**Kick-off: tracked undercarriage, 8 t payload**

Builders of small drilling rigs, crushers and work platforms want to put their machines on tracks without designing the running gear. We will sell them a bare steel crawler undercarriage from the catalogue: two driven tracks joined into one frame, with no deck, pump or controls. Plan for 120 a year.

**Load and ground**
- Payload is 8,000 kg moving and 9,500 kg standing.
- With the moving payload it must survive resting on two diagonally opposite track ends.
- It climbs, and parks on, a 60% grade, and turns on the spot.
- Mean ground pressure when moving is at most 60 kPa.
- It works outdoors in mud and broken rock. A stone carried into a track must not wreck it.

**Speed and supply**
- At least 2 km/h working and 4 km/h travelling.
- The customer's machine supplies each side with 82 L/min at 300 bar through two G1/2 lines. A drain and a 35 bar pilot line are G1/4.

**Room**
- At most 3,200 mm long, 2,500 mm wide and 700 mm high, and at most 2,200 kg.
- At least 180 mm of ground clearance between the tracks.
- Customers weld their own structure on. They need plain, level seats no more than 400 mm above the floor, and 1,200 mm clear between the tracks above them.

**Service**
- One person sets the track slack on site, from outside, with hand tools.
- A damaged shoe can be changed by itself.

**Our shop**
We are a steel fabricator with a machine shop. The lathes take work up to 250 mm across, and we can't cut gears. Castings and forgings come from outside.

## Design

### What the ground does to it

I allow 2.0 t for the undercarriage, so 10 t moves, or 98 kN.

- **Grade.** 98 × sin 31° = 50 kN, so 25 kN a track.
- **Turning on the spot.** With 0.7 friction, 2.34 m between wheel centres and a 1.8 m gauge, each track pulls 0.7 × 98 × 2.34 / (4 × 1.8) = 22 kN.
- **Two diagonal ends.** Each side frame carries 49 kN at one end, 1.17 m from its middle. That twists the joining structure with 57 kNm.
- **Standing on a ridge.** With 9.5 t aboard, one roller may carry a whole side, 56 kN.

### Setting the footprint

At 60 kPa, 400 mm shoes need 98 / (2 × 0.4 × 60) = 2.04 m between wheel centres. I take 2.34 m, which leaves room for the shoes round both ends within 3,200 mm. The clear width asks for a gauge of at least 1,600 mm and the overall width allows 2,100; 1,800 lies between.

Clearance and seat height leave 220 mm for whatever joins the sides. A 150 mm square tube at 200 mm above the floor fits, with its top at 350.

| Choice | Taken | Alternative, and why it loses |
|---|---|---|
| Joining the sides | Two square tubes, 150 × 10, 1,280 apart | One such tube takes all 57 kNm, at 147 MPa in shear, and gives the customer one seat |
| Beam to side frame | 12 mm walls with 20 mm pads let in | 20 mm inner walls need no pads but add about 70 kg for the sake of four joints |
| Drive | Piston motor and planetary gearbox | A direct motor needs 2.5 litres a turn, and its brake must hold 5,800 Nm, against 109 Nm ahead of a 53:1 gearbox |
| Sprocket | 21 teeth, two to a 135 mm pitch | 25 teeth run smoother, but the larger wheel cuts the pull from 51 to 43 kN |
| Roller support | Saddles over the shaft collars | Bolts alone: an M16 holds about 16 kN by friction, and the ridge puts 28 kN on each end |
| Track slack | Grease cylinder on recoil springs | A screw lies in the mud, and still needs a spring to let a stone pass |

### Beams that twist

If torsion takes the whole twist, each tube carries half, 28.7 kNm. Its mid-wall encloses 19,500 mm², so shear is 28.7e6 / (2 × 19,500 × 10) = 74 MPa. With the moving payload's 76 MPa in bending, that combines to about 150 MPa. At the edges of the 10 mm drain holes the twist alone peaks at 4 × 74 = 296 MPa, near the 355 at which S355 yields, so the test must gauge them too. With the standing payload at mid-span, bending is 46.6 kN × 1.8 m / 4 = 21 kNm, or 90 MPa on 232 cm³.

The ends are also bent to and fro in every turn, so they are welded right through to the pads. Each pad fills a window in the inner wall and stands 8 mm proud of it.

### Pull at the sprocket

The motor's 53 cm³ at 300 bar gives 253 Nm. Times 53, less an eighth for losses, that is 11,700 Nm. On the 229 mm pitch radius it pulls 51 kN a track, twice what the grade needs. The brake holds 280 × 53 / 0.229 = 65 kN a track.

At 28 rpm the track runs at 2.4 km/h. With the motor switched to 27 cm³ it turns at 55 rpm, for 4.7 km/h at half the torque.

The drive is bought complete, with its bearings, brake, valve and seal. It bolts to a 35 mm flange by 12 × M14 on a 244 mm circle; the torque puts 8 kN on each screw. The chain pulls 92 mm to one side of that plate's middle, which bends it at 85 MPa where it meets the rear bulkhead; the torque and the straight pull raise that to about 117 MPa at the corners. That is why flange and bulkhead are both 35 mm, and why the seams are welded through.

### Letting a stone pass

In reverse the idler takes both runs of chain, 50 kN on the grade. Two nested springs are held at 100 × 510 + 55 × 240 = 64 kN, so they stay shut there. A jammed stone or a slipping track pushes them back up to 40 mm, where they give 94 kN. A stalled drive makes 102 kN, and the steel stop takes the last 8.

The 63 mm grease piston moves the idler 80 mm back from its fitted place and 50 mm forward as the chain wears. The valve stays within a slot in the outer wall over all of that travel, recoil included. A tie rod keeps the springs captive when the unit is out.

### Rollers and chain

Six bottom rollers a side carry 8 kN each on average. Under 56 kN, each 40 × 40 mm bronze bush sees 17.5 MPa. Every roller is oil-filled and closed by face seals behind a labyrinth. Two carrier rollers a side hold up the return run. The joints of the 45 links are sealed, and each shoe has four M12 bolts.

### What each piece is made from

| Pieces | Material | Process, and what it asks |
|---|---|---|
| Walls, top, doublers, diaphragms, spring bulkheads, belly plates, saddles, brackets, pads, gussets, guard, cover and its lugs, roller shims | S355 | Laser-cut; the guard is also rolled |
| Rear bulkhead, drive flange | S355, 35 mm | Plasma-cut; the flange is machined after welding, so it carries stock |
| Crossbeams, guide rails, port blocks | S355 | Sawn; the blocks are drilled and tapped before welding |
| Links, 10,800 of each hand a year | 42CrMo4 | Forged, with 5° draft; milled and bored |
| Pins; bushes | 42CrMo4; 16MnCr5 | Turned, hardened, ground |
| Roller halves | C45 | Forged, turned, welded in pairs |
| Idler, sprocket | 42CrMo4 | Sand cast with draft; too large for the lathes, so milled, with holes to screw them down; the teeth stay as cast |
| Roller and idler shafts | C45; 42CrMo4 | Turned, hardened, ground |
| Idler blocks, yoke; roller collars | S355 | Milled; turned |
| Piston, cylinder, spring seats | C45 | Turned; the piston is chromed |
| Recoil springs | Spring steel | Coiled hot, shot peened, preset |

Shoes, travel drives, plain bushes, seals, hoses and screws are bought.

### Keeping stones off the hoses

Two DN12 and two DN6 hoses a side run from the motor through a window in the bulkhead to a port block behind the rear beam. A rolled guard and a recessed cover close round the motor. Between bulkhead and block the hoses lie open for 165 mm; a cover there isn't in the model yet. The customer's ports face inboard, and are plugged for shipping.

### Building and servicing it

1. Weld each side frame, then machine its drive flange.
2. Weld in the beams and gussets. The port blocks go on last, since they would shut the torch out of the rear beam's seam.
3. Paint, with the roller seats masked.
4. Offer the filled rollers up into their saddles, start the bolts, push in forked shims and tighten.
5. Fit the drives, sprockets, hoses and covers.
6. Slide in the spring units from the nose, then the idlers.
7. Close each chain with its master pin, bolt on the shoes and pump up the slack.

### Check against the brief

| Target | Verdict |
|---|---|
| 8,000 kg moving, 9,500 kg standing | To be load tested as a whole frame; the beams reach 90 MPa |
| Two diagonal ends | To be tested, with the side frames and end welds; the beams reach about 150 MPa, and some 300 at their drain holes |
| 60% grade | Met on pull and brake; grip to be tested |
| Turning on the spot | Met on pull, 22 of 51 kN; sideways push on the frame's nose to be tested |
| 2 and 4 km/h | Met: 2.4 and 4.7 |
| 60 kPa | Met: 52 |
| 3,200 × 2,500 × 700 mm | Met: 2,890 × 2,200 × 610, and 2,940 long with the adjusters right out |
| 2,200 kg | Met on paper: another maker's weighs 1,830 kg, but the pieces here add up to about 1,990; weigh the first |
| Clearance 180 mm | Met: 200 under the beams; the lowest supply port is 163 mm up, above the shoes, but a straight hose end there reaches 14 mm in past them, so the customer must fit a short elbow, turned up at a slant to clear the port above, or the block must be raised |
| Seats within 400 mm, 1,200 mm clear | Met: 350 and 1,400 |
| Customer's supply | Ports met: G1/2 and G1/4 on each side; pressure loss to be tested, as 82 L/min runs at 12 m/s through the hose ends' 12 mm bore, twice the usual; wider hoses and ends if it costs pull |
| Mud and stones | Open: to be tested once the sprocket stands further from the bulkhead and the open hoses are covered |
| Slack set from outside | Met: a grease gun tightens, loosening the valve slackens, little by little and standing aside, as up to 300 bar lies behind it |
| Shoes changed singly | Met, with the shoe on the idler, where its lips part from its neighbours' |

These weak spots remain:

- **Recoil springs.** On the stop both reach about 710 MPa, or about 1,000 with the curvature factor. They need bar tempered to 1,570 MPa, peened and preset; how many recoils they last is still to be worked out.
- **Sprocket.** Its teeth pass the bulkhead by only 9 mm, so packed stones will rub there. It has to move back, for which 260 mm of length is free, with the chain and flange worked out anew.
- **Gauge.** The welded frame fixes it; a customer can't widen the stance.

design.py (build123d, millimetres) builds the pieces and their assembly, and ends with product, the parts list, where each made piece names the folder of its shop programs. Part 1 of 2:

FILE: design.py
"""Steel crawler undercarriage, 8 t class: two tracked side frames on two crossbeams. x across, idlers at -y, z up."""
from functools import cache
from math import acos, asin, atan2, cos, degrees, dist, hypot, pi, radians, sin, sqrt, tan

from build123d import *


# ---- Chain. A link set has its bush at the origin, its pin at +y and its rails up
PITCH, LINKS = 135, 45
RAIL, SEAT = 38, 30  # pin line to the rail and to the shoe
RAIL_OVERHANG, LINK_STEP = 10, 35  # the rail runs past each pin; the link steps out this far from it
LINK_IN, LINK_MID, LINK_OUT, LINK_PAD = 21, 38.5, 55, 61  # faces of a link, from the track's middle
LINK_PLAY = 1  # between neighbouring links
BUSH_BOSS_R, PIN_BOSS_R, LINK_CORNER_R = 29.5, 25, 5
FORGE_DRAFT, FORGE_STOCK = 5, 2.5
PIN_D, PIN_L, BUSH_D, BUSH_BORE = 24, 116, 39, 24.4
PIN_GRIP, MASTER_GRIP = 0.08, 0.05  # press fits
BUSH_L = 2 * LINK_MID - LINK_PLAY
CHAIN_SEAL_BORE, CHAIN_SEAL_D, CHAIN_SEAL_H, CHAIN_SEAL_DEPTH = 28, 35, 6.2, 4  # squeezed by a fifth between bush and seat
BOLT_ROWS = [(38, PITCH / 2 - 23), (50, PITCH / 2 + 23)]  # shoe bolts M12 on 76 x 100 x 46
SHOE_BOLT_HOLE = 12.5
WINDOW_W, WINDOW_H, WINDOW_R, NUT_SEAT = 25, 34, 2.5, -18  # nut windows
SHOE_W, SHOE_T, GROUSER_H, GROUSER_PITCH = 400, 8, 16, 48
GROUSER_FOOT, GROUSER_TIP = 14, 9
MUD_SLOTS, MUD_SLOT_W = (42, 62), 16
PAD_HOLE_X, PAD_HOLE_D = 148, 14
NOTCH_X, NOTCH_W, NOTCH_Y, NOTCH_R = 38, 39, PITCH - 11, 5.5  # the links' eyes pass the curved lip here
SHOE_BACK = [(3, -8), (17, 0, 10), (124, 0, 30), (141, 5, 25), (152, 14)]  # the face toward the chain, lip to lip
PIN_Z = GROUSER_H + SHOE_T + SEAT
BEND_RANGE = (-8, 40)  # of a free chain joint

# ---- Wheels, as (y, z)
GAUGE = 1800
SIDES = {"left": 1, "right": -1}
TEETH = 21  # two to a pitch
PITCH_R = PITCH / 2 / sin(2 * pi / TEETH)
ROLLER_D, IDLER_D, RAIL_PLAY = 100, 342, 0.2
IDLER_PIN_R = hypot(IDLER_D / 2 + RAIL + RAIL_PLAY, PITCH / 2)
SPROCKET = (1180, PIN_Z + PITCH_R)
IDLER = (-1160, PIN_Z + IDLER_PIN_R)
ROLLERS = [(-855 + 345 * i, PIN_Z + RAIL + RAIL_PLAY + ROLLER_D / 2) for i in range(6)]
CARRIERS = [(405, 467), (-395, 467)]
PHASE = {"left": 118, "right": 43}  # how far each track's first bush has run on to its sprocket

# ---- Frame. Across a side frame, sizes count outward from the track's middle
FRAME_W, WALL, FRAME_TOP, FRAME_BOTTOM = 200, 12, 381, 105
INSIDE_W = FRAME_W - 2 * WALL
NOSE_Y, NOSE_Z, KNEE_Y, TAIL_Y = -1255, 160, -1015, 895
ROLLER_BOLT_HOLE = 17.5
SADDLE_T, SADDLE_ZS = 10, (20, 56)  # the frame stands on the bottom rollers' collars by these; above their axis
VALVE_DROP = 12  # the grease valve lies this far under the idler's axis
VALVE_SLOT_Y, VALVE_SLOT_L, VALVE_SLOT_W = -917, 220, 28
IDLER_GAP_W, IDLER_GAP_Y = 124, -865  # the top plate's opening is made long enough for the idler with adjuster and springs both home
DOUBLER_T, DOUBLER_GAP, DOUBLER_YS = 20, 84, (-1245, -755)  # under the top plate, each side of its opening; the spring passes between them
DOUBLER_RELIEF_Y = IDLER_GAP_Y + 15  # the idler reaches further back at their level
BRACKET_FOOT, BRACKET_TOP, BRACKET_H = 152, 122, 118
DIAPHRAGM_YS, DIAPHRAGM_T, DIAPHRAGM_Z = (10, 500, 640), 10, 215
SPRING_WALL_T, SPRING_WALL_Z = 20, 170
BELLY_L, BELLY_T = 200, 10  # ties the walls under the spring, at the front beam
GUIDE, GUIDE_YS, GUIDE_PLAY = (16, 20), (-1245, -815), 1.5  # the idler's guide rails, wide and high, with room for the pull of the welds
BULKHEAD_T, BULKHEAD_IN, BULKHEAD_OUT, BULKHEAD_TOP = 35, -195, 115, 421
HOSE_WINDOW = (-170, -116, 166, 375)  # it leaves webs that the torch can cut
ROLLER_NOTCH_W, ROLLER_NOTCH_Z = INSIDE_W + 4, 210  # the bulkhead straddles the last roller and its saddles
FLANGE_T, FLANGE_BACK, FLANGE_FACE, FLANGE_R = 35, -110, -78, 168  # the drive's seat is sunk in the plate after welding
FLANGE_TOOLING = [(x, y) for x in (-150, -215) for y in (-80, 80)]  # it is screwed down here to be machined
GUARD_R, GUARD_T, GUARD_MOUTH = 160, 10, 128  # outer radius; half height at the bulkhead
COVER_T, COVER_FACE, COVER_PLAY, COVER_SLOT = 4, -168, 2, (20, 52, 20)  # the slot: behind the axis, high, wide
LUG_W, LUG_T, LUG_HOLE_R, LUG_ANGLES = 30, 12, 134, (-90, 0, 90)
BEAM, BEAM_R, BEAM_Z, BEAM_YS = 150, 16, 275, (-710, 570)
BEAM_WALL = 10
PAD, PAD_PROUD = 170, 8
PAD_T, PAD_PLAY = WALL + PAD_PROUD, 1  # each pad is let into the inner wall, flush inside, and stands on its window's lower edge
BEAM_L = GAUGE - FRAME_W - 2 * PAD_PROUD
DRAIN_D, DRAIN_X = 10, 700  # under both ends of each beam, where it is bent least
GUSSET_X, GUSSET_Y, GUSSET_T, GUSSET_TOE = 205, 190, 12, 22
PORT_BLOCK, PORT_BLOCK_Y, PORT_BLOCK_Z = (70, 180, 60), 670, 235  # from the wall, high and long
PORT_OFFSET, PORT_HEIGHTS = 43, {"G1/2": 27, "G1/4": 72}  # from the wall, clear of its seam's heat; above and below the middle, with room for a spanner
PORT_TAP, PORT_CORES = 16, {"G1/2": 19, "G1/4": 11.8}
PIPE_THREADS = {"G1/2": (20.955, 1.814), "G1/4": (13.157, 1.337)}  # ISO 228

# Turned pieces are lists of (diameter, z); a third number rounds that corner, or chamfers it if negative.

# ---- Rollers and idlers
JOURNAL_D, JOURNAL_PLAY, SHAFT_END_D, SHAFT_GRIP = 40, 0.15, 34, 0.06  # a bush closes by 0.05 as it is pressed in, and runs with the rest of the play
PLAIN_BUSH_D, PLAIN_BUSH_L, PLAIN_FLANGE_D, PLAIN_FLANGE_T = 46, 40, 54, 3
OIL_GROOVES, OIL_GROOVE_R = 3, 1.2  # along each bush and across its flange, to the seal
THRUST_D, END_PLAY, SEAL_GAP = 52, 0.5, 1
# Duo-cone seal 56 x 74 x 20. Its rubber rings are squeezed by a quarter between two ramps, and so press the lapped faces together
FACE_SEAL_BORE, FACE_SEAL_D, FACE_SEAL_W = 56, 74, 10
SEAL_RING_D, SEAL_RING_FLANGE, SEAL_RING_NECK_D, SEAL_RING_RAMP = 70, 2, 65, 15
TORIC_BORE, TORIC_CORD, TORIC_Z = 61.3, 6.5, 6.3
SEAL_RAMP, SEAL_LIP, SEAL_LIP_ANGLE, SEAL_LEAD_IN, SEAL_CORNER_R = 10, 0.3, 8, 0.5, 2  # the seat; its lip keeps the rubber in
SEAL_LIP_D, SEAL_LIP_Z = FACE_SEAL_D - 2 * SEAL_LIP, SEAL_GAP / 2 + SEAL_LEAD_IN
SEAL_RAMP_Z = SEAL_LIP_Z + SEAL_LIP / tan(radians(SEAL_LIP_ANGLE))
SEAL_SEAT = [(SEAL_LIP_D + 2 * SEAL_LEAD_IN, SEAL_GAP / 2), (SEAL_LIP_D, SEAL_LIP_Z), (FACE_SEAL_D, SEAL_RAMP_Z),
             (FACE_SEAL_D - 2 * (FACE_SEAL_W - SEAL_RAMP_Z) * tan(radians(SEAL_RAMP)), FACE_SEAL_W, SEAL_CORNER_R)]  # z from the lapped faces
ROLLER_HALF, ROLLER_WAIST_D, ROLLER_FLANGE_D, ROLLER_TREAD = 72, 78, 124, (LINK_IN, 58)
LABYRINTH_D, LABYRINTH = 87, 4  # the roller's rim laps over the collar, and keeps mud from the seal
ROLLER_CHAMBER_D, ROLLER_CHAMBER = 62, 19  # 70 cm3 of oil
ROLLER_SEAL_Z = ROLLER_HALF - LABYRINTH + SEAL_GAP / 2  # where the two sealing rings meet
ROLLER_FLOOR = ROLLER_SEAL_Z - FACE_SEAL_W
ROLLER_THRUST_Z = ROLLER_FLOOR + PLAIN_FLANGE_T + END_PLAY / 2
ROLLER_OUTSIDE = [(ROLLER_WAIST_D, 0, -4), (ROLLER_WAIST_D, 18, 3), (ROLLER_D, ROLLER_TREAD[0], 2), (ROLLER_D, ROLLER_TREAD[1], 2),
                  (ROLLER_FLANGE_D, 61, 2), (ROLLER_FLANGE_D, ROLLER_HALF, -2)]
ROLLER_INSIDE = [(PLAIN_BUSH_D, 0), (PLAIN_BUSH_D, ROLLER_FLOOR, -1), *[(d, ROLLER_SEAL_Z - z, *corner) for d, z, *corner in SEAL_SEAT[::-1]],
                 (LABYRINTH_D, ROLLER_HALF - LABYRINTH, 0.8), (LABYRINTH_D, ROLLER_HALF, -1)]
SHIM_T, SHIM_W, SHIM_YS = 1, 56, (-30, 24)  # shims are picked from 0.5 to 2 thick, to fill the room between the welded walls; all are 1 thick here
ROLLER_SHAFT_HALF, ROLLER_TAP = INSIDE_W / 2 - SHIM_T, 30
COLLAR_D, COLLAR_FACE, COLLAR_END = 84, ROLLER_SEAL_Z + SEAL_GAP / 2, ROLLER_SHAFT_HALF - 0.2  # the bolts clamp the shaft, not the collars
COLLAR_OUTSIDE = [(THRUST_D, ROLLER_THRUST_Z, -0.5), (THRUST_D, COLLAR_FACE), (COLLAR_D, COLLAR_FACE, -1), (COLLAR_D, COLLAR_END, -1)]
COLLAR_INSIDE = [(SHAFT_END_D, ROLLER_THRUST_Z, -1), (SHAFT_END_D, COLLAR_END, -0.5)]
OIL_BORE, OIL_CROSS, OIL_PLUG_TAP = 8.5, 5, 14
IDLER_HALF, IDLER_RIB_D, IDLER_RIB_W, IDLER_RIM_D, IDLER_WEB, IDLER_HUB_D = 52, 372, 36, 300, 20, 120
IDLER_RIB_CHAMFER, IDLER_CHAMBER_D, IDLER_CHAMBER = 6, 90, 10  # the cored chamber holds 100 cm3 of oil
CAST_DRAFT, TOOTH_DRAFT = 3, 1.5
TOOLING_HOLE, IDLER_TOOLING_PCD, SPROCKET_TOOLING_PCD = 9, 200, 330  # the wheels are screwed down here to be machined
IDLER_SEAL_Z = IDLER_HALF + SEAL_GAP / 2
IDLER_FLOOR = IDLER_SEAL_Z - FACE_SEAL_W
IDLER_THRUST_Z = IDLER_FLOOR + PLAIN_FLANGE_T + END_PLAY / 2
BLOCK_IN, BLOCK_OUT, BLOCK_H, BLOCK_FRONT, BLOCK_BACK, BLOCK_CHAMFER = IDLER_HALF + SEAL_GAP, 86, 84, 45, 195, 10
BEAD_ROOM, YOKE_LEAD_IN = 6, 3  # the corners of blocks and yoke clear the rails' welds
YOKE_T, YOKE_SCREWS, YOKE_TAP, YOKE_SINK = 50, (70, 28), 27, 13
SOCKET_D, SOCKET_DEPTH, VALVE_Z, VALVE_TAP, GREASE_BORE = 40, 20, 20, 16, 10.5

# ---- Tensioner, along y from the yoke's back
ADJUST, RECOIL = 80, 40
YOKE_Y = IDLER[0] + BLOCK_BACK
PISTON_D, PISTON_PLAY, PISTON_L, PISTON_BORE = 63, 0.08, 190, 10  # the chrome takes half of the play; 205 bar lifts the springs, 300 brings them to their stop
PISTON_OUTSIDE = [(SOCKET_D + SHAFT_GRIP, 2 - SOCKET_DEPTH, -1), (SOCKET_D + SHAFT_GRIP, 0), (PISTON_D - PISTON_PLAY, 0, -0.5), (PISTON_D - PISTON_PLAY, PISTON_L - 6), (PISTON_D - 4.5, PISTON_L)]
PISTON_O_RING, PISTON_GROOVE_D, PISTON_GROOVE = (35, 3), 35.2, (-12, -8)
CYLINDER_Y, CYLINDER_L, CYLINDER_DEPTH, CYLINDER_SHOULDER = YOKE_Y + YOKE_T + ADJUST, 505, 195, 215
CYLINDER_D, CYLINDER_BORE, CYLINDER_HEAD_D, CYLINDER_HEAD, CYLINDER_TAIL_D = 80, 63.2, 98, 45, 50  # the piston runs in two guide rings, clear of the steel
WIPER_D, WIPER_MOUTH_D, WIPER_GROOVE = 71, 68, (3, 8)
GUIDE_RING_D, GUIDE_RING_W, GUIDE_RING_ZS = 66, 9.7, (12, 41)
ROD_SEAL_D, ROD_SEAL_H, ROD_SEAL_GROOVE = 78, 10, (26, 37)
CYLINDER_OUTSIDE = [(CYLINDER_HEAD_D, 0, -1), (CYLINDER_HEAD_D, CYLINDER_HEAD, -1), (CYLINDER_D - 0.1, CYLINDER_HEAD), (CYLINDER_D - 0.1, CYLINDER_SHOULDER, -1),
                    (CYLINDER_TAIL_D, CYLINDER_SHOULDER, 1.5), (CYLINDER_TAIL_D, CYLINDER_L, -1)]
CYLINDER_INSIDE = [(WIPER_MOUTH_D, 0, -0.5), (WIPER_MOUTH_D, WIPER_GROOVE[1]), (CYLINDER_BORE, WIPER_GROOVE[1], -0.5), (CYLINDER_BORE, CYLINDER_DEPTH), (0, CYLINDER_DEPTH)]
CYLINDER_GROOVES = [(WIPER_D, WIPER_GROOVE), (ROD_SEAL_D, ROD_SEAL_GROOVE), *[(GUIDE_RING_D, (z, z + GUIDE_RING_W)) for z in GUIDE_RING_ZS]]
TIE_D, TIE_L, TIE_TAP, TIE_IN = 24, 180, 45, 40
# Two nested springs of opposite hand: 64 kN as fitted, over twice a track's pull when it backs up a 60% grade; 94 kN on the stop
SPRING_WIRE, SPRING_D, SPRING_COILS, SPRING_FITTED, SPRING_FREE = 32, 160, 10, 495, 595  # 510 N/mm
INNER_SPRING_WIRE, INNER_SPRING_D, INNER_SPRING_COILS, INNER_SPRING_FREE = 18, 90, 12, 385  # 240 N/mm
INNER_SPRING_FITTED = CYLINDER_L + RECOIL - CYLINDER_SHOULDER
SEAT_T, SEAT_PILOT_D, SEAT_PILOT, SEAT_SPIGOT_D, SEAT_SPIGOT = 20, 94, 15, 60, 10
SPRING_Y = CYLINDER_Y + CYLINDER_HEAD + SEAT_T
SPRING_WALL_Y = SPRING_Y + SPRING_FITTED + SEAT_T
SEAT_OUTSIDE = [(SPRING_D, 0, -1), (SPRING_D, SEAT_T, -1), (SEAT_PILOT_D, SEAT_T), (SEAT_PILOT_D, SEAT_T + SEAT_PILOT, -2)]
FRONT_SEAT_INSIDE = [(CYLINDER_D, 0, -1), (CYLINDER_D, SEAT_T + SEAT_PILOT, -1)]
REAR_SEAT_OUTSIDE = [(SEAT_SPIGOT_D - 0.5, -SEAT_SPIGOT, -2), (SEAT_SPIGOT_D - 0.5, 0), *SEAT_OUTSIDE]
REAR_SEAT_BORE = 24.5

# ---- Travel drive and sprocket, z outward from the sprocket's middle
DRIVE_SPIGOT_D, DRIVE_PCD, DRIVE_SCREWS, M14_HOLE = 210, 244, 12, 15.5  # an 8 t travel drive's face to the frame: spigot 210, 12 x M14 on 244
HUB_SPIGOT_D, SPROCKET_PCD, SPROCKET_SCREWS, SPROCKET_WEB = 250, 282, 12, 20  # and to the sprocket: spigot 250, 12 x M14 on 282, 68 further out
DRIVE_FLANGE_D, DRIVE_FLANGE_END, DRIVE_SEAT_D, HUB_FLANGE_D, HUB_FLANGE_Z = 280, -50, 284, 310, -32
MOTOR_D, MOTOR_BACK, MOTOR_PAD, MOTOR_PORT_Z, SPIGOT_BACK, SPINDLE_D, SPINDLE_END = 204, -164, 55, -140, -100, 180, 60
GEAR_CASE_D, GEAR_CASE_END, GEAR_COVER_PCD, GEAR_COVER_SCREWS, GEAR_OIL_PLUGS = 240, 165, 212, 12, [(80, 0), (0, 0)]
DRIVE_CASE = [(MOTOR_D, MOTOR_BACK, 8), (MOTOR_D, SPIGOT_BACK - 3), (DRIVE_SPIGOT_D - 0.1, SPIGOT_BACK), (DRIVE_SPIGOT_D - 0.1, FLANGE_FACE), (DRIVE_FLANGE_D, FLANGE_FACE, -1),
              (DRIVE_FLANGE_D, DRIVE_FLANGE_END, -2), (SPINDLE_D - 0.1, DRIVE_FLANGE_END), (SPINDLE_D - 0.1, SPINDLE_END, -2)]
HUB_OUTSIDE = [(HUB_SPIGOT_D, DRIVE_FLANGE_END + 1, -1), (HUB_SPIGOT_D, HUB_FLANGE_Z, 5), (HUB_FLANGE_D, HUB_FLANGE_Z, -1), (HUB_FLANGE_D, -SPROCKET_WEB / 2, -1),
               (HUB_SPIGOT_D - 0.1, -SPROCKET_WEB / 2), (HUB_SPIGOT_D - 0.1, SPROCKET_WEB), (GEAR_CASE_D, SPROCKET_WEB + 10), (GEAR_CASE_D, GEAR_CASE_END, 4)]
HUB_INSIDE = [(SPINDLE_D, DRIVE_FLANGE_END + 1), (SPINDLE_D, SPINDLE_END + 1), (0, SPINDLE_END + 1), (0, GEAR_CASE_END)]
TOOTH_W, TIP_R, TIP_ROUND, GAP_R, GAP_ANGLE = 36, 241, 4, BUSH_D / 2 + 1, 28
SPROCKET_RIM_R, SPROCKET_CAST_WEB, SPROCKET_FACE_R = 185, 26, 157

PLATE, C45, IRON = "structural steel S355", "steel C45", "ductile iron"
CASE_STEEL, ALLOY = "case-hardening steel 16MnCr5", "alloy steel 42CrMo4"

BOTH = (-1, 1)
ON_BASE = (Align.CENTER, Align.CENTER, Align.MIN)
HANGING = (Align.CENTER, Align.CENTER, Align.MAX)
COARSE = {10: 1.5, 12: 1.75, 14: 2, 16: 2, 24: 3}


# ======== Sketches and features that several pieces use

def outline(points, plane=Plane.XY):
    """A polygon; a third number rounds that corner, or chamfers it if negative."""
    with BuildSketch(plane) as sketch:
        with BuildLine():
            Polyline(*[p[:2] for p in points], close=True)
        make_face()
        for x, y, size in (p for p in points if len(p) == 3):
            corner = min(sketch.vertices(), key=lambda v: hypot(v.X - x, v.Y - y))
            fillet(corner, size) if size > 0 else chamfer(corner, -size)
    return sketch.sketch


def half_section(outside, inside=None):
    """The half section of a turned piece, from its two lists of (diameter, z)."""
    inside = inside or [(0, outside[0][1]), (0, outside[-1][1])]
    return outline([(d / 2, *rest) for d, *rest in outside + inside[::-1]], Plane.XZ)


def ring_groove(inner_d, outer_d, zs):
    return half_section([(outer_d, z) for z in zs], [(inner_d, z) for z in zs])


def round_about(circles, plane):
    """The taut outline round circles (centre, radius), listed anticlockwise."""
    pairs = list(zip(circles, circles[1:] + circles[:1]))
    ways = [atan2(b[1] - a[1], b[0] - a[0]) - asin((rb - ra) / dist(a, b)) for (a, ra), (b, rb) in pairs]
    rim = lambda centre, r, way: (centre[0] + r * sin(way), centre[1] - r * cos(way))
    with BuildSketch(plane) as sketch:
        with BuildLine():
            for (a, b), way, after in zip(pairs, ways, ways[1:] + ways[:1]):
                Line(rim(*a, way), rim(*b, way))
                ThreePointArc(rim(*b, way), rim(*b, way + (after - way) % (2 * pi) / 2), rim(*b, after))
        make_face()
    return sketch.sketch


def polar(r, angle):
    return r * cos(radians(angle)), r * sin(radians(angle))


def bolt_circle(pcd, count, start=0):
    return [polar(pcd / 2, start + 360 * k / count) for k in range(count)]


def drilled_depth(d, depth):
    """How deep the hole for a blind thread is drilled."""
    return depth + 3 * COARSE[d]


def tapped_holes(face, places, d, depth):
    """Blind metric threads at places on a plane that looks out of the piece."""
    with BuildPart() as holes:
        with Locations(face), Locations(*places):
            Cylinder(d / 2, depth, align=HANGING)
            Cylinder((d - COARSE[d]) / 2, drilled_depth(d, depth), align=HANGING)
    return holes.part


def looking(z, way):
    """The plane at height z that looks up (1) or down (-1)."""
    return Plane((0, 0, z), x_dir=(1, 0, 0), z_dir=(0, 0, way))


# ======== Chain

def window_places():
    return [(y, NUT_SEAT + WINDOW_H / 2) for _, y in BOLT_ROWS]


@cache
def link_forging():
    """The right link as it leaves the dies, which part at LINK_MID."""
    r = LINK_CORNER_R
    low, high = r - SEAT - FORGE_STOCK, RAIL + FORGE_STOCK - r
    first, last, pad_y = LINK_STEP + r, PITCH - LINK_STEP - r, BOLT_ROWS[1][1]
    narrow_end = [((0, 0), BUSH_BOSS_R), ((24, low), r), ((last, low), r), ((last, high), r), ((r - RAIL_OVERHANG, high), r)]
    wide_end = [((first, low), r), ((PITCH - 22, low), r), ((PITCH, 0), PIN_BOSS_R), ((PITCH + RAIL_OVERHANG - r, high), r), ((first, high), r)]
    web = [((y, z), r) for y, z in ((first, low), (last, low), (last, high), (first, high))]
    pad = [((y, z), r) for y, z in ((pad_y - 11, low - 2 * r), (pad_y + 11, low - 2 * r), (pad_y + 11, NUT_SEAT), (pad_y - 11, NUT_SEAT))]
    inner, outer = Plane.YZ.offset(LINK_MID - LINK_PLAY / 2), Plane.YZ.offset(LINK_MID + LINK_PLAY / 2)
    with BuildPart() as forging:
        extrude(round_about(web, inner), LINK_PLAY, dir=(1, 0, 0))
        extrude(round_about(narrow_end, inner), inner.origin.X - LINK_IN, dir=(-1, 0, 0), taper=FORGE_DRAFT)
        extrude(round_about(wide_end, outer), LINK_OUT - outer.origin.X, dir=(1, 0, 0), taper=FORGE_DRAFT)
        extrude(round_about(pad, outer), LINK_PAD - outer.origin.X, dir=(1, 0, 0), taper=FORGE_DRAFT)
        on_cheek = forging.edges().filter_by_position(Axis.X, LINK_OUT - 0.1, LINK_OUT + 0.1)
        fillet(on_cheek.filter_by_position(Axis.Y, pad_y - 16, pad_y + 16).filter_by_position(Axis.Z, low - 1, 0), 2)  # the pad's foot
        split(bisect_by=Plane((outer.origin.X, 0, low - r)).rotated((0, -FORGE_DRAFT, 0)))  # the pad ends flush with the cheek
    return forging.part


@cache
def make_right_link():
    with BuildPart() as link:
        add(link_forging())
        split(bisect_by=Plane.XY.offset(RAIL), keep=Keep.BOTTOM)
        split(bisect_by=Plane.XY.offset(-SEAT), keep=Keep.TOP)
        with BuildSketch(Plane.YZ):  # the two eyes and the nut windows
            Circle(BUSH_D / 2)
            with Locations((PITCH, 0)):
                Circle(PIN_D / 2)
            with Locations(*window_places()):
                RectangleRounded(WINDOW_W, WINDOW_H, WINDOW_R)
        extrude(amount=LINK_PAD + 1, mode=Mode.SUBTRACT)
        with BuildSketch(Plane.YZ.offset(LINK_MID)), Locations((PITCH, 0)):  # seat of the chain seal
            Circle(CHAIN_SEAL_D / 2)
        extrude(amount=LINK_PLAY / 2 + CHAIN_SEAL_DEPTH, mode=Mode.SUBTRACT)
        with Locations(*[(x, y, -SEAT) for x, y in BOLT_ROWS]):
            Cylinder(SHOE_BOLT_HOLE / 2, SEAT + NUT_SEAT, align=ON_BASE, mode=Mode.SUBTRACT)
    return link.part


def make_left_link():
    with BuildPart() as link:
        add(make_right_link())
        mirror(about=Plane.YZ, mode=Mode.REPLACE)
    return link.part


def shoe_section():
    """Three grousers, a curved lip ahead and a lowered lip behind, which covers the neighbour's."""
    grousers = []
    for y in (PITCH / 2 + k * GROUSER_PITCH for k in (1, 0, -1)):
        grousers += [(y + GROUSER_FOOT / 2, -SHOE_T, 3), (y + GROUSER_TIP / 2, -SHOE_T - GROUSER_H, 2),
                     (y - GROUSER_TIP / 2, -SHOE_T - GROUSER_H, 2), (y - GROUSER_FOOT / 2, -SHOE_T, 3)]
    return outline([*SHOE_BACK, (151.2, 6.5, 2), (138, -3.5, 25), *grousers[:-1], (13.3, -12, 3), (3.6, -14, 2)], Plane.YZ)


def shoe_bolts():
    return [(side * x, y) for x, y in BOLT_ROWS for side in BOTH]


def pad_holes():
    return [(side * PAD_HOLE_X, y) for _, y in BOLT_ROWS for side in BOTH]


def make_shoe():
    with BuildPart() as shoe:  # a stock shoe, cut from rolled section and punched
        extrude(shoe_section(), SHOE_W / 2, both=True)
        with BuildSketch():
            with Locations(*shoe_bolts()):
                Circle(SHOE_BOLT_HOLE / 2)
            with Locations(*pad_holes()):
                Circle(PAD_HOLE_D / 2)
            for (_, y), length in zip(BOLT_ROWS, MUD_SLOTS):
                with Locations((0, y)):
                    SlotOverall(length, MUD_SLOT_W)
            with Locations(*[(side * NOTCH_X, NOTCH_Y + 20) for side in BOTH]):
                RectangleRounded(NOTCH_W, 40, NOTCH_R)
        extrude(amount=GROUSER_H, both=True, mode=Mode.SUBTRACT)
    return shoe.part


def pin_outside(grip):
    return [(PIN_D + grip, -PIN_L / 2, -1.5), (PIN_D + grip, PIN_L / 2, -1.5)]


def make_track_pin():
    with BuildPart() as pin:
        revolve(half_section(pin_outside(PIN_GRIP)), Axis.Z)
    return pin.part


MASTER_MARK = (8, 3)  # a dimple tells the master pin


def make_master_pin():
    with BuildPart() as pin:
        revolve(half_section(pin_outside(MASTER_GRIP)), Axis.Z)
        with Locations((0, 0, PIN_L / 2)):
            Cylinder(MASTER_MARK[0] / 2, MASTER_MARK[1], align=HANGING, mode=Mode.SUBTRACT)
    return pin.part


BUSH_OUTSIDE = [(BUSH_D + PIN_GRIP, -BUSH_L / 2, -1), (BUSH_D + PIN_GRIP, BUSH_L / 2, -1)]
BUSH_INSIDE = [(BUSH_BORE, -BUSH_L / 2, -0.5), (BUSH_BORE, BUSH_L / 2, -0.5)]


def make_track_bush():
    with BuildPart() as bush:
        revolve(half_section(BUSH_OUTSIDE, BUSH_INSIDE), Axis.Z)
    return bush.part


# ======== Frame. Plates lie on z = 0; those that stand along the track have x for y and y for z

def side_plate_outline():
    return outline([(NOSE_Y, FRAME_TOP, 3), (NOSE_Y, NOSE_Z, 6), (KNEE_Y, FRAME_BOTTOM, 200), (TAIL_Y, FRAME_BOTTOM), (TAIL_Y, FRAME_TOP)])


def side_plate():
    with BuildPart() as plate:
        extrude(side_plate_outline(), WALL, dir=(0, 0, 1))
        with Locations(*ROLLERS):
            Hole(ROLLER_BOLT_HOLE / 2)
    return plate.part


def make_inner_side_plate():
    with BuildPart() as plate:
        add(side_plate())
        with BuildSketch(), Locations(*[(y, BEAM_Z + PAD_PLAY / 2) for y in BEAM_YS]):  # windows for the beam pads
            RectangleRounded(PAD + PAD_PLAY, PAD + PAD_PLAY, BEAM_R)
        extrude(amount=WALL, mode=Mode.SUBTRACT)
    return plate.part


def make_outer_side_plate():
    with BuildPart() as plate:
        add(side_plate())
        with BuildSketch(), Locations((VALVE_SLOT_Y, IDLER[1] - VALVE_DROP)):  # the way to the grease valve
            RectangleRounded(VALVE_SLOT_L, VALVE_SLOT_W, 8)
        extrude(amount=WALL, mode=Mode.SUBTRACT)
    return plate.part


def idler_opening(end):
    with BuildSketch() as opening, Locations((0, NOSE_Y)):
        SlotOverall(2 * (end - NOSE_Y), IDLER_GAP_W, rotation=90)
    return opening.sketch


def make_top_plate():
    with BuildPart() as plate:
        with BuildSketch(), Locations((0, (NOSE_Y + TAIL_Y) / 2)):
            Rectangle(INSIDE_W, TAIL_Y - NOSE_Y)
        extrude(amount=WALL)
        extrude(idler_opening(IDLER_GAP_Y), WALL, mode=Mode.SUBTRACT)
    return plate.part


def make_nose_doubler():
    (front, back), inner, outer = DOUBLER_YS, DOUBLER_GAP / 2, INSIDE_W / 2 - BEAD_ROOM
    with BuildPart() as doubler:  # keeps the nose from spreading when the idler is pushed sideways in a turn
        extrude(outline([(inner, front), (outer, front, 3), (outer, back, 6), (inner, back, 20)]), DOUBLER_T)
        extrude(idler_opening(DOUBLER_RELIEF_Y), DOUBLER_T, mode=Mode.SUBTRACT)
    return doubler.part


def make_carrier_bracket():
    with BuildPart() as bracket:
        extrude(outline([(-BRACKET_FOOT / 2, 0), (BRACKET_FOOT / 2, 0), (BRACKET_TOP / 2, BRACKET_H, 6), (-BRACKET_TOP / 2, BRACKET_H, 6)]), WALL)
        with Locations((0, CARRIERS[0][1] - FRAME_TOP)):
            Hole(ROLLER_BOLT_HOLE / 2)
    return bracket.part


def cross_wall_outline(bottom):
    """Fills the box from bottom to the top plate; the corners clear the long seams."""
    half, top = INSIDE_W / 2, FRAME_TOP - WALL
    return outline([(-half, bottom), (half, bottom), (half, top, -15), (-half, top, -15)])


def make_diaphragm():
    with BuildPart() as plate:
        extrude(cross_wall_outline(DIAPHRAGM_Z), DIAPHRAGM_T)
    return plate.part


def make_spring_bulkhead():
    with BuildPart() as plate:
        extrude(cross_wall_outline(SPRING_WALL_Z), SPRING_WALL_T)
        with Locations((0, IDLER[1])):
            Hole(SEAT_SPIGOT_D / 2 + 0.5)
    return plate.part


def make_guide_rail():
    (wide, high), half = GUIDE, (GUIDE_YS[1] - GUIDE_YS[0]) / 2
    with BuildPart() as rail:  # it runs on its underside, and its mitred nose leads the idler in
        extrude(outline([(high - half, -high / 2), (half, -high / 2), (half, high / 2), (-half, high / 2)], Plane.YZ), wide / 2, both=True)
    return rail.part


def make_roller_saddle():
    low, high = SADDLE_ZS
    with BuildPart() as saddle:
        extrude(outline([(-COLLAR_D / 2, low), (COLLAR_D / 2, low), (COLLAR_D / 2, high, 6), (-COLLAR_D / 2, high, 6)]), SADDLE_T)
        Hole(COLLAR_D / 2)
    return saddle.part


def make_belly_plate():
    with BuildPart() as plate:
        Box(INSIDE_W, BELLY_L, BELLY_T, align=ON_BASE)
    return plate.part


def make_rear_bulkhead():
    half, (x0, x1, z0, z1) = ROLLER_NOTCH_W / 2, HOSE_WINDOW
    with BuildPart() as plate:
        extrude(outline([(BULKHEAD_IN, FRAME_BOTTOM + 40, 8), (-FRAME_W / 2 - 15, FRAME_BOTTOM, 8), (-half, FRAME_BOTTOM), (-half, ROLLER_NOTCH_Z, 10), (half, ROLLER_NOTCH_Z, 10),
                         (half, FRAME_BOTTOM), (BULKHEAD_OUT, FRAME_BOTTOM, 8), (BULKHEAD_OUT, BULKHEAD_TOP, 8), (BULKHEAD_IN, BULKHEAD_TOP, 3)]), BULKHEAD_T)
        extrude(outline([(x0, z0, 20), (x1, z0, 20), (x1, z1, 20), (x0, z1, 20)]), BULKHEAD_T, mode=Mode.SUBTRACT)
    return plate.part


HOUSING_FRONT = TAIL_Y + BULKHEAD_T - SPROCKET[0]  # the bulkhead's back, from the sprocket's axis
GUARD_FLARE = degrees(asin(GUARD_R / hypot(HOUSING_FRONT, GUARD_MOUTH)) - atan2(GUARD_MOUTH, -HOUSING_FRONT))
GUARD_LEG = sqrt(HOUSING_FRONT ** 2 + GUARD_MOUTH ** 2 - GUARD_R ** 2)
GUARD_W = FLANGE_BACK - BULKHEAD_IN
DRIVE_SEAT_Z = FLANGE_FACE - FLANGE_BACK


def housing_outline(r, front):
    """Round about the sprocket's axis, with straight sides that close in toward the bulkhead."""
    x, y = polar(r, 90 + GUARD_FLARE)
    half = y - (x - front) * tan(radians(GUARD_FLARE))
    with BuildSketch() as sketch:
        with BuildLine():
            ThreePointArc((x, -y), (r, 0), (x, y))
            Polyline((x, y), (front, half), (front, -half), (x, -y))
        make_face()
    return sketch.sketch


def drive_screws():
    return bolt_circle(DRIVE_PCD, DRIVE_SCREWS, 180 / DRIVE_SCREWS)


def make_drive_flange():
    with BuildPart() as flange:
        extrude(housing_outline(FLANGE_R, HOUSING_FRONT), FLANGE_T, dir=(0, 0, 1))
        Hole(DRIVE_SPIGOT_D / 2)
        with Locations((0, 0, DRIVE_SEAT_Z)):
            Cylinder(DRIVE_SEAT_D / 2, FLANGE_T, align=ON_BASE, mode=Mode.SUBTRACT)
            Cone(DRIVE_SPIGOT_D / 2, DRIVE_SPIGOT_D / 2 + 1, 1, align=HANGING, mode=Mode.SUBTRACT)
        with Locations(*drive_screws()):
            Hole(M14_HOLE / 2)
        with Locations(*FLANGE_TOOLING):
            Hole(TOOLING_HOLE / 2)
    return flange.part


def make_motor_guard():
    x, y = polar(GUARD_R - GUARD_T / 2, 90 + GUARD_FLARE)
    dx, dy = polar(GUARD_LEG, 180 + GUARD_FLARE)
    with BuildPart() as guard:
        with BuildSketch():
            with BuildLine():
                Line((x + dx, -y - dy), (x, -y))
                ThreePointArc((x, -y), (GUARD_R - GUARD_T / 2, 0), (x, y))
                Line((x, y), (x + dx, y + dy))
            trace(line_width=GUARD_T)
        extrude(amount=GUARD_W, dir=(0, 0, 1))
    return guard.part


def make_cover_lug():
    with BuildPart() as lug:
        with BuildSketch():
            with Locations((LUG_HOLE_R + 2, 0)):
                RectangleRounded(36, LUG_W, 3)
            Circle(GUARD_R - GUARD_T, mode=Mode.INTERSECT)
        extrude(amount=LUG_T)
        with Locations((LUG_HOLE_R, 0)):
            Hole(10 / 2)  # M10
    return lug.part


def make_motor_cover():
    behind, length, width = COVER_SLOT
    with BuildPart() as cover:
        extrude(housing_outline(GUARD_R - GUARD_T - COVER_PLAY, HOUSING_FRONT + 8), COVER_T, dir=(0, 0, 1))
        with BuildSketch():
            with Locations((behind, 0)):
                RectangleRounded(width, length, 3)
            with Locations(*[polar(LUG_HOLE_R, a) for a in LUG_ANGLES]):
                Circle(12 / 2)
        extrude(amount=COVER_T, mode=Mode.SUBTRACT)
    return cover.part


def make_crossbeam():
    with BuildPart() as beam:
        with BuildSketch(Plane.YZ):
            RectangleRounded(BEAM, BEAM, BEAM_R)
            offset(amount=-BEAM_WALL, mode=Mode.SUBTRACT)
        extrude(amount=BEAM_L / 2, both=True)
        with Locations(*[(end * DRAIN_X, 0, -BEAM / 2) for end in BOTH]):
            Cylinder(DRAIN_D / 2, BEAM_WALL, align=ON_BASE, mode=Mode.SUBTRACT)
    return beam.part


def make_beam_pad():
    with BuildPart() as pad:
        with BuildSketch():
            RectangleRounded(PAD, PAD, BEAM_R)
        extrude(amount=PAD_T)
    return pad.part


def make_gusset():
    with BuildPart() as gusset:  # the clipped corner clears the pad and its seams
        extrude(outline([(0, 0, -30), (GUSSET_X, 0), (GUSSET_X, GUSSET_TOE, 4), (GUSSET_TOE, GUSSET_Y, 4), (0, GUSSET_Y)]), GUSSET_T)
    return gusset.part


def port_heights(size):
    return [side * PORT_HEIGHTS[size] for side in BOTH]


def block_ports(size):
    """The hoses to the drive leave the block's back."""
    return [Pos(PORT_OFFSET, y, PORT_BLOCK[2]) for y in port_heights(size)]


def supply_ports(size):
    """The upper machine's hoses enter its inboard face, and run along behind the beam."""
    return [Pos(PORT_BLOCK[0], y, PORT_BLOCK[2] / 2) * Rot(0, 90, 0) for y in port_heights(size)]


def port_drillings(size):
    """The ports of one size with their depths; each pair meets in the block."""
    return [(block_ports(size), PORT_BLOCK[2] / 2 + 10), (supply_ports(size), PORT_BLOCK[0] - PORT_OFFSET - 0.5)]


def make_port_block():
    with BuildPart() as block:
        Box(*PORT_BLOCK, align=(Align.MIN, Align.CENTER, Align.MIN))
        for size, (d, _) in PIPE_THREADS.items():
            for ports, depth in port_drillings(size):
                with Locations(*ports):
                    Cylinder(d / 2, PORT_TAP, align=HANGING, mode=Mode.SUBTRACT)
                    Cylinder(PORT_CORES[size] / 2, depth, align=HANGING, mode=Mode.SUBTRACT)
    return block.part


# ======== Rollers and idlers

def make_roller_half():
    with BuildPart() as half:
        revolve(half_section(ROLLER_OUTSIDE, ROLLER_INSIDE), Axis.Z)
        Cylinder(ROLLER_CHAMBER_D / 2, ROLLER_CHAMBER, align=ON_BASE, mode=Mode.SUBTRACT)
    return half.part


def seal_groove(face):
    """The ring in which the fixed half of a face seal sits, with its lapped face at this height."""
    wall = [(d, face + z, *corner) for d, z, *corner in SEAL_SEAT]
    return half_section(wall, [(THRUST_D, wall[0][1]), (THRUST_D, wall[-1][1])])


def make_roller_collar():
    with BuildPart() as collar:
        revolve(half_section(COLLAR_OUTSIDE, COLLAR_INSIDE), Axis.Z)
        revolve(seal_groove(ROLLER_SEAL_Z), Axis.Z, mode=Mode.SUBTRACT)
    return collar.part


def make_roller_shim():
    tail, tip = SHIM_YS
    with BuildPart() as shim:  # a fork, pushed in over the bolt before that is tightened
        with BuildSketch():
            with Locations((0, (tail + tip) / 2)):
                RectangleRounded(SHIM_W, tip - tail, 6)
            with Locations((0, tip / 2)):
                SlotCenterToCenter(tip, ROLLER_BOLT_HOLE, rotation=90, mode=Mode.SUBTRACT)
        extrude(amount=SHIM_T)
    return shim.part


def shaft_outside(shoulder, half):
    end, journal = SHAFT_END_D + SHAFT_GRIP, JOURNAL_D - JOURNAL_PLAY
    return [(end, -half, -1), (end, -shoulder), (journal, -shoulder, -1), (journal, shoulder, -1), (end, shoulder), (end, half, -1)]


def oil_way(mouth):
    """An M10 plug's thread at mouth, a bore to the shaft's middle and a cross hole there."""
    with BuildPart() as way:
        with Locations((0, 0, mouth)):
            Cylinder(10 / 2, OIL_PLUG_TAP, align=HANGING)
            Cylinder(OIL_BORE / 2, mouth + OIL_CROSS, align=HANGING)
        Cylinder(OIL_CROSS / 2, JOURNAL_D, align=ON_BASE, rotation=(0, 90, 0))
    return way.part


ROLLER_OIL_Z = ROLLER_SHAFT_HALF - drilled_depth(16, ROLLER_TAP)


def make_roller_shaft():
    with BuildPart() as shaft:
        revolve(half_section(shaft_outside(ROLLER_THRUST_Z, ROLLER_SHAFT_HALF)), Axis.Z)
        for end in BOTH:
            add(tapped_holes(looking(end * ROLLER_SHAFT_HALF, end), [(0, 0)], 16, ROLLER_TAP), mode=Mode.SUBTRACT)
        add(oil_way(ROLLER_OIL_Z), mode=Mode.SUBTRACT)
    return shaft.part


def make_idler_shaft():
    with BuildPart() as shaft:
        revolve(half_section(shaft_outside(IDLER_THRUST_Z, BLOCK_OUT - 1)), Axis.Z)
        add(oil_way(BLOCK_OUT - 1), mode=Mode.SUBTRACT)
    return shaft.part


def idler_pocket(top):
    """The cast hollow between hub and rim, on the upper side, drawn up to top."""
    lean = (top - IDLER_WEB / 2) * tan(radians(CAST_DRAFT))
    return outline([(IDLER_HUB_D / 2, IDLER_WEB / 2, 10), (IDLER_RIM_D / 2, IDLER_WEB / 2, 10), (IDLER_RIM_D / 2 + lean, top), (IDLER_HUB_D / 2 - lean, top)], Plane.XZ)


def idler_chamber():
    """The oil chamber, which the core leaves between the bushes."""
    return half_section([(IDLER_CHAMBER_D, side * IDLER_CHAMBER, 5) for side in BOTH])


def make_idler():
    outside = [(IDLER_RIB_D, 0), (IDLER_RIB_D, IDLER_RIB_W / 2, -IDLER_RIB_CHAMFER), (IDLER_D, IDLER_RIB_W / 2), (IDLER_D, IDLER_HALF, -2)]
    inside = [(PLAIN_BUSH_D, 0), (PLAIN_BUSH_D, IDLER_FLOOR, -1), *[(d, IDLER_SEAL_Z - z, *corner) for d, z, *corner in SEAL_SEAT[::-1]]]
    with BuildPart() as idler:
        revolve(half_section(outside, inside), Axis.Z)
        revolve(idler_pocket(IDLER_HALF), Axis.Z, mode=Mode.SUBTRACT)
        mirror(about=Plane.XY)
        revolve(idler_chamber(), Axis.Z, mode=Mode.SUBTRACT)
        with Locations(*bolt_circle(IDLER_TOOLING_PCD, 6)):
            Hole(TOOLING_HOLE / 2)
    return idler.part


def idler_block_outline():
    half = BLOCK_H / 2
    return outline([(-half, -BLOCK_FRONT, -BLOCK_CHAMFER), (half, -BLOCK_FRONT, -BLOCK_CHAMFER), (half, BLOCK_BACK), (-half, BLOCK_BACK)], Plane.XY.offset(BLOCK_IN))


def slide_section(plane, wide, high):
    """What passes between the guide rails and their welds."""
    return outline([(x * wide / 2, y * high / 2, -BEAD_ROOM) for x, y in ((-1, -1), (1, -1), (1, 1), (-1, 1))], plane)


def make_idler_block():
    with BuildPart() as block:
        extrude(idler_block_outline(), BLOCK_OUT - BLOCK_IN)
        extrude(slide_section(Plane.XZ, BLOCK_H, 2 * BLOCK_OUT), BLOCK_BACK, both=True, mode=Mode.INTERSECT)
        with Locations((0, 0, IDLER_THRUST_Z)):
            Cylinder(THRUST_D / 2, BLOCK_IN - IDLER_THRUST_Z, align=ON_BASE)
            Cone(SHAFT_END_D / 2 + 1, SHAFT_END_D / 2, 1, align=ON_BASE, mode=Mode.SUBTRACT)
        revolve(seal_groove(IDLER_SEAL_Z), Axis.Z, mode=Mode.SUBTRACT)
        Hole(SHAFT_END_D / 2)
        back = Plane((0, BLOCK_BACK, YOKE_SCREWS[0]), x_dir=(1, 0, 0), z_dir=(0, 1, 0))
        add(tapped_holes(back, [(side * YOKE_SCREWS[1], 0) for side in BOTH], 12, YOKE_TAP), mode=Mode.SUBTRACT)
    return block.part


# ======== Tensioner

def yoke_screws():
    return [(i * YOKE_SCREWS[0], j * YOKE_SCREWS[1]) for i in BOTH for j in BOTH]


def make_yoke():
    with BuildPart() as yoke:
        extrude(slide_section(Plane.XY, 2 * BLOCK_OUT, BLOCK_H), YOKE_T)
        chamfer(yoke.edges().group_by(Axis.Z)[-1], YOKE_LEAD_IN)
        with Locations((0, 0, YOKE_T)):
            Hole(SOCKET_D / 2, SOCKET_DEPTH)
            Cone(SOCKET_D / 2, SOCKET_D / 2 + 1, 1, align=HANGING, mode=Mode.SUBTRACT)
            with Locations(*yoke_screws()):
                CounterBoreHole(13.5 / 2, 20 / 2, YOKE_SINK)
        with Locations((0, VALVE_DROP, VALVE_Z)):  # grease runs from either end to the piston's socket
            Cylinder(GREASE_BORE / 2, 2 * BLOCK_OUT, rotation=(0, 90, 0), mode=Mode.SUBTRACT)
            Cylinder(6 / 2, YOKE_T - SOCKET_DEPTH - VALVE_Z, align=ON_BASE, mode=Mode.SUBTRACT)
            with Locations(*[(side * (BLOCK_OUT - VALVE_TAP / 2), 0, 0) for side in BOTH]):
                Cylinder(12 / 2, VALVE_TAP, rotation=(0, 90, 0), mode=Mode.SUBTRACT)  # M12 x 1.5
    return yoke.part


def make_piston():
    with BuildPart() as piston:
        revolve(half_section(PISTON_OUTSIDE), Axis.Z)
        revolve(ring_groove(PISTON_GROOVE_D, PISTON_D, PISTON_GROOVE), Axis.Z, mode=Mode.SUBTRACT)
        Hole(PISTON_BORE / 2)
    return piston.part


def make_grease_cylinder():
    with BuildPart() as cylinder:
        revolve(half_section(CYLINDER_OUTSIDE, [*CYLINDER_INSIDE, (0, CYLINDER_L)]), Axis.Z)
        for d, zs in CYLINDER_GROOVES:
            revolve(ring_groove(PISTON_D, d, zs), Axis.Z, mode=Mode.SUBTRACT)
        add(tapped_holes(looking(CYLINDER_L, 1), [(0, 0)], TIE_D, TIE_TAP), mode=Mode.SUBTRACT)
    return cylinder.part


def make_front_spring_seat():
    with BuildPart() as seat:
        revolve(half_section(SEAT_OUTSIDE, FRONT_SEAT_INSIDE), Axis.Z)
    return seat.part


def make_rear_spring_seat():
    with BuildPart() as seat:
        revolve(half_section(REAR_SEAT_OUTSIDE), Axis.Z)
        Hole(REAR_SEAT_BORE / 2)
    return seat.part


def coil(d, wire, length):
    with BuildPart() as spring:
        Cylinder(d / 2, length, align=ON_BASE)
        Hole(d / 2 - wire)
    return spring.part


def make_recoil_spring():
    return coil(SPRING_D, SPRING_WIRE, SPRING_FITTED)


def make_inner_recoil_spring():
    return coil(INNER_SPRING_D, INNER_SPRING_WIRE, INNER_SPRING_FITTED)


# ======== Sprocket

def sprocket_screws():
    return bolt_circle(SPROCKET_PCD, SPROCKET_SCREWS, 180 / SPROCKET_SCREWS)


def sprocket_outline():
    """Round seats for the bushes, the first on +x, with straight flanks."""
    flank = radians(GAP_ANGLE)
    apex = PITCH_R - GAP_R / sin(flank)
    reach = sqrt(TIP_R ** 2 - (apex * sin(flank)) ** 2) - apex * cos(flank)
    mouth = degrees(asin(reach * sin(flank) / TIP_R))
    points = []
    for a in (360 * k / TEETH for k in range(TEETH)):
        points += [(*polar(TIP_R, a - mouth), TIP_ROUND), (*polar(apex, a), GAP_R), (*polar(TIP_R, a + mouth), TIP_ROUND)]
    return outline(points)


def sprocket_hollow():
    """What the casting lacks between its bore and its rim, on the upper side."""
    return outline([(0, SPROCKET_CAST_WEB / 2), (SPROCKET_RIM_R - 10, SPROCKET_CAST_WEB / 2, 10), (SPROCKET_RIM_R, TOOTH_W / 2), (0, TOOTH_W / 2)], Plane.XZ)


def sprocket_half():
    """The upper half as it is cast, teeth and all."""
    with BuildPart() as half:
        extrude(sprocket_outline(), TOOTH_W / 2, dir=(0, 0, 1), taper=TOOTH_DRAFT)
        revolve(sprocket_hollow(), Axis.Z, mode=Mode.SUBTRACT)
    return half.part


def make_sprocket():
    with BuildPart() as sprocket:
        add(sprocket_half())
        with Locations((0, 0, SPROCKET_WEB / 2)):
            Cylinder(SPROCKET_FACE_R, TOOTH_W, align=ON_BASE, mode=Mode.SUBTRACT)
            Cone(HUB_SPIGOT_D / 2, HUB_SPIGOT_D / 2 + 1, 1, align=HANGING, mode=Mode.SUBTRACT)
        mirror(about=Plane.XY)
        Hole(HUB_SPIGOT_D / 2)
        with Locations(*sprocket_screws()):
            Hole(M14_HOLE / 2)
        with Locations(*bolt_circle(SPROCKET_TOOLING_PCD, 6)):
            Hole(TOOLING_HOLE / 2)
    return sprocket.part


# ======== Bought parts

HEXAGONS = {10: (16, 6.4), 12: (18, 7.5), 16: (24, 10)}  # ISO 4017: across flats, head height


def hexagon(across, height):
    corner = across / cos(radians(30))
    with BuildPart() as head:
        with BuildSketch():
            RegularPolygon(across / 2, 6, major_radius=False)
        extrude(amount=height)
        revolve(half_section([(corner + 0.2, 0), (corner + 0.2, height - across / 18), (across - 1, height)]), Axis.Z, mode=Mode.INTERSECT)
    return head.part


def key_socket(top, across, depth):
    with BuildPart() as socket:
        with BuildSketch(Plane.XY.offset(top)):
            RegularPolygon(across / 2, 6, major_radius=False)
        extrude(amount=-depth)
    return socket.part

def make_hex_bolt(d, length):
    with BuildPart() as bolt:
        add(hexagon(*HEXAGONS[d]))
        Cylinder(d / 2, length, align=HANGING)
    return bolt.part


def make_cap_screw(d, length):
    head, key = {12: (18, 10), 14: (21, 12)}[d]
    with BuildPart() as screw:
        revolve(half_section([(d, -length, -0.6), (d, 0), (head, 0), (head, d, -d / 10)]), Axis.Z)
        add(key_socket(d, key, 0.55 * d), mode=Mode.SUBTRACT)
    return screw.part


def make_plug(d, length, key, collar=None):
    """A socket plug; its collar, (diameter, height), stands on z = 0."""
    head = [(collar[0], 0), (collar[0], collar[1], -0.5)] if collar else []
    with BuildPart() as plug:
        revolve(half_section([(d, -length, -0.6), (d, 0), *head]), Axis.Z)
        add(key_socket(collar[1] if collar else 0, key, 0.4 * length), mode=Mode.SUBTRACT)
    return plug.part


def make_ring(bore, d, height, edge=0):
    """A washer or plain seal, standing on z = 0."""
    corner = (-edge,) if edge else ()
    with BuildPart() as ring:
        revolve(half_section([(d, z, *corner) for z in (0, height)], [(bore, z, *corner) for z in (0, height)]), Axis.Z)
    return ring.part


def make_nut(height):
    with BuildPart() as nut:
        add(hexagon(36, height))
        Hole(TIE_D / 2)
    return nut.part


SHOE_NUT = (19, 11)


def make_shoe_nut():
    with BuildPart() as nut:
        Box(SHOE_NUT[0], *SHOE_NUT, align=ON_BASE)
        Hole(12 / 2)
    return nut.part


def make_tie_rod():
    with BuildPart() as rod:
        Cylinder(TIE_D / 2, TIE_L, align=HANGING)
    return rod.part


def make_plain_bush():
    """Its flange stands on z = 0."""
    seat = PLAIN_BUSH_D + SHAFT_GRIP
    outside = [(seat, PLAIN_FLANGE_T - PLAIN_BUSH_L, -0.5), (seat, 0), (PLAIN_FLANGE_D, 0), (PLAIN_FLANGE_D, PLAIN_FLANGE_T)]
    with BuildPart() as bush:
        revolve(half_section(outside), Axis.Z)
        Hole(JOURNAL_D / 2)
        with PolarLocations(JOURNAL_D / 2, OIL_GROOVES):
            Hole(OIL_GROOVE_R)
            with Locations((0, 0, PLAIN_FLANGE_T)):
                Box(PLAIN_FLANGE_D - JOURNAL_D + 2, 3 * OIL_GROOVE_R, OIL_GROOVE_R, mode=Mode.SUBTRACT)
    return bush.part


def make_face_seal():
    """The iron ring of one half; its lapped face lies on z = 0."""
    tail = FACE_SEAL_W - END_PLAY
    tail_d = SEAL_RING_NECK_D - 2 * (tail - SEAL_RING_FLANGE) * tan(radians(SEAL_RING_RAMP))
    outside = [(SEAL_RING_D, 0), (SEAL_RING_D, SEAL_RING_FLANGE), (SEAL_RING_NECK_D, SEAL_RING_FLANGE, 1), (tail_d, tail, -0.5)]
    with BuildPart() as seal:
        revolve(half_section(outside, [(FACE_SEAL_BORE + 4, 0), (FACE_SEAL_BORE, 1), (FACE_SEAL_BORE, tail, -0.5)]), Axis.Z)
    return seal.part


def make_wiper():
    first, last = WIPER_GROOVE
    with BuildPart() as wiper:  # its lip, as it stands free, leans out of the cylinder's mouth
        revolve(half_section([(PISTON_D + 1.5, 0.5), (WIPER_MOUTH_D - 0.5, first), (WIPER_D + 0.3, first), (WIPER_D + 0.3, last)],
                             [(PISTON_D - 0.8, 0.5), (PISTON_D + 1, first + 1), (PISTON_D + 1, last)]), Axis.Z)
    return wiper.part


def make_guide_ring():
    with BuildPart() as ring:  # a strip, rolled up to pass the bore, that springs into its groove
        add(make_ring(PISTON_D, GUIDE_RING_D, GUIDE_RING_W - 0.2))
        Box(2, GUIDE_RING_D, 2 * GUIDE_RING_W, align=(Align.CENTER, Align.MAX, Align.CENTER), mode=Mode.SUBTRACT)
    return ring.part


def make_rod_seal():
    inner, outer, h = PISTON_D, ROD_SEAL_D, ROD_SEAL_H
    with BuildPart() as seal:  # a U-cup, open toward the grease, with its lips as they spread
        revolve(half_section([(outer - 0.6, 0), (outer + 1.8, h - 2), (outer - 1.8, h), (outer - 4.5, h), ((inner + outer) / 2, h / 2)],
                             [(inner + 0.6, 0), (inner - 1.8, h - 2), (inner + 1.8, h), (inner + 4.5, h)]), Axis.Z)
    return seal.part


def make_o_ring(bore, cord):
    with BuildPart() as ring:
        Torus((bore + cord) / 2, cord / 2)
    return ring.part


def make_grease_valve():
    with BuildPart() as valve:  # M12 x 1.5, with a ball check and a DIN 71412 nipple
        add(hexagon(19, 7))
        revolve(half_section([(12, -14, -0.6), (12, 0), (4.5, 0), (4.5, 9.5), (6.5, 10.5), (6.5, 12), (4.5, 14)]), Axis.Z)
        Hole(1)
    return valve.part


HOSE_ENDS, HOSE_END_L = {"G1/2": (27, 26, 22, 12), "G1/4": (19, 18, 14, 6)}, 42  # across flats, ferrule, hose, bore
STUDS = {"G1/2": 14, "G1/4": 12}  # thread lengths of hose ends and plugs
BONDED_SEALS = {"G1/2": (21.54, 28.58, 2.49), "G1/4": (13.74, 20.57, 2.03), "M12": (12.7, 18, 1.5)}  # steel ring and rubber lip as one
COPPER_RINGS = {"G1/2": (21.2, 26, 1.5), "G1/4": (14.2, 18, 1.5)}  # DIN 7603


def make_hose_end(size):
    across, ferrule, _, bore = HOSE_ENDS[size]
    d = PIPE_THREADS[size][0]
    with BuildPart() as end:
        add(hexagon(across, 9))
        revolve(half_section([(d, -STUDS[size], -0.6), (d, 11), (ferrule, 11, -1), (ferrule, HOSE_END_L, -1)]), Axis.Z)
        Hole(bore / 2)
    return end.part


def motor_ports(size):
    return [(x, -MOTOR_PAD, MOTOR_PORT_Z) for x in port_heights(size)]


def make_drive_case():
    """The travel drive's fixed part: motor, brake and valve block, the flange to the frame, and the spindle."""
    with BuildPart() as case:
        revolve(half_section(DRIVE_CASE), Axis.Z)
        with Locations((0, -MOTOR_PAD, SPIGOT_BACK - 3)):
            Box(MOTOR_D, MOTOR_D, MOTOR_D, align=(Align.CENTER, Align.MAX, Align.MAX), mode=Mode.SUBTRACT)
        with Locations(*drive_screws()):
            Hole(14 / 2)  # M14
        for size, (d, _) in PIPE_THREADS.items():
            with Locations(*motor_ports(size)):
                Cylinder(d / 2, PORT_TAP, align=ON_BASE, rotation=(-90, 0, 0), mode=Mode.SUBTRACT)
    return case.part


def make_drive_hub():
    """The travel drive's turning part: the gear case with the sprocket's flange, and its cover with screws and oil plugs."""
    with BuildPart() as hub:
        revolve(half_section(HUB_OUTSIDE, HUB_INSIDE), Axis.Z)
        with Locations(*sprocket_screws()):
            Hole(14 / 2)  # M14
        with Locations(*bolt_circle(GEAR_COVER_PCD, GEAR_COVER_SCREWS), *GEAR_OIL_PLUGS):
            with Locations((0, 0, GEAR_CASE_END)):
                Cylinder(16 / 2, 8, align=ON_BASE)
            add(key_socket(GEAR_CASE_END + 8, 8, 5), mode=Mode.SUBTRACT)
    return hub.part


# ======== How a track lies round its wheels

def track_line(sag_r, lifts, idler):
    """The line of the pins, from under the sprocket round to it again: a function of length, and the whole length. The upper spans hang in arcs of sag_r."""
    wheels = [(SPROCKET, PITCH_R), *[(c, ROLLER_D / 2 + RAIL + lift) for c, lift in zip(CARRIERS, lifts)], (idler, IDLER_PIN_R)]
    arcs, start = [], -pi / 2
    for (a, ra), (b, rb) in zip(wheels, wheels[1:]):
        da, db, span = sag_r + ra, sag_r + rb, dist(a, b)
        leave = atan2(b[1] - a[1], b[0] - a[0]) % (2 * pi) - acos((da ** 2 + span ** 2 - db ** 2) / (2 * da * span))
        centre = (a[0] + da * cos(leave), a[1] + da * sin(leave))
        land = atan2(centre[1] - b[1], centre[0] - b[0])
        arcs += [(a, ra, start, leave), (centre, sag_r, leave + pi, land + pi)]
        start = land
    arcs.append((idler, IDLER_PIN_R, start, 1.5 * pi))
    whole = sum(r * abs(a1 - a0) for _, r, a0, a1 in arcs) + SPROCKET[0] - idler[0]

    def at(s):
        s %= whole
        for centre, r, a0, a1 in arcs:
            if s <= r * abs(a1 - a0):
                a = a0 + s / r * (1 if a1 > a0 else -1)
                return centre[0] + r * cos(a), centre[1] + r * sin(a)
            s -= r * abs(a1 - a0)
        return idler[0] + s, PIN_Z
    return at, whole


def rail_gap(centre, a, b):
    """Between a carrier roller and the rail of the link from a to b."""
    uy, uz, y, z = (b[0] - a[0]) / PITCH, (b[1] - a[1]) / PITCH, centre[0] - a[0], centre[1] - a[1]
    along, above = y * uy + z * uz, z * uy - y * uz
    return hypot(max(abs(along - PITCH / 2) - PITCH / 2 - RAIL_OVERHANG, 0), above - RAIL) - ROLLER_D / 2
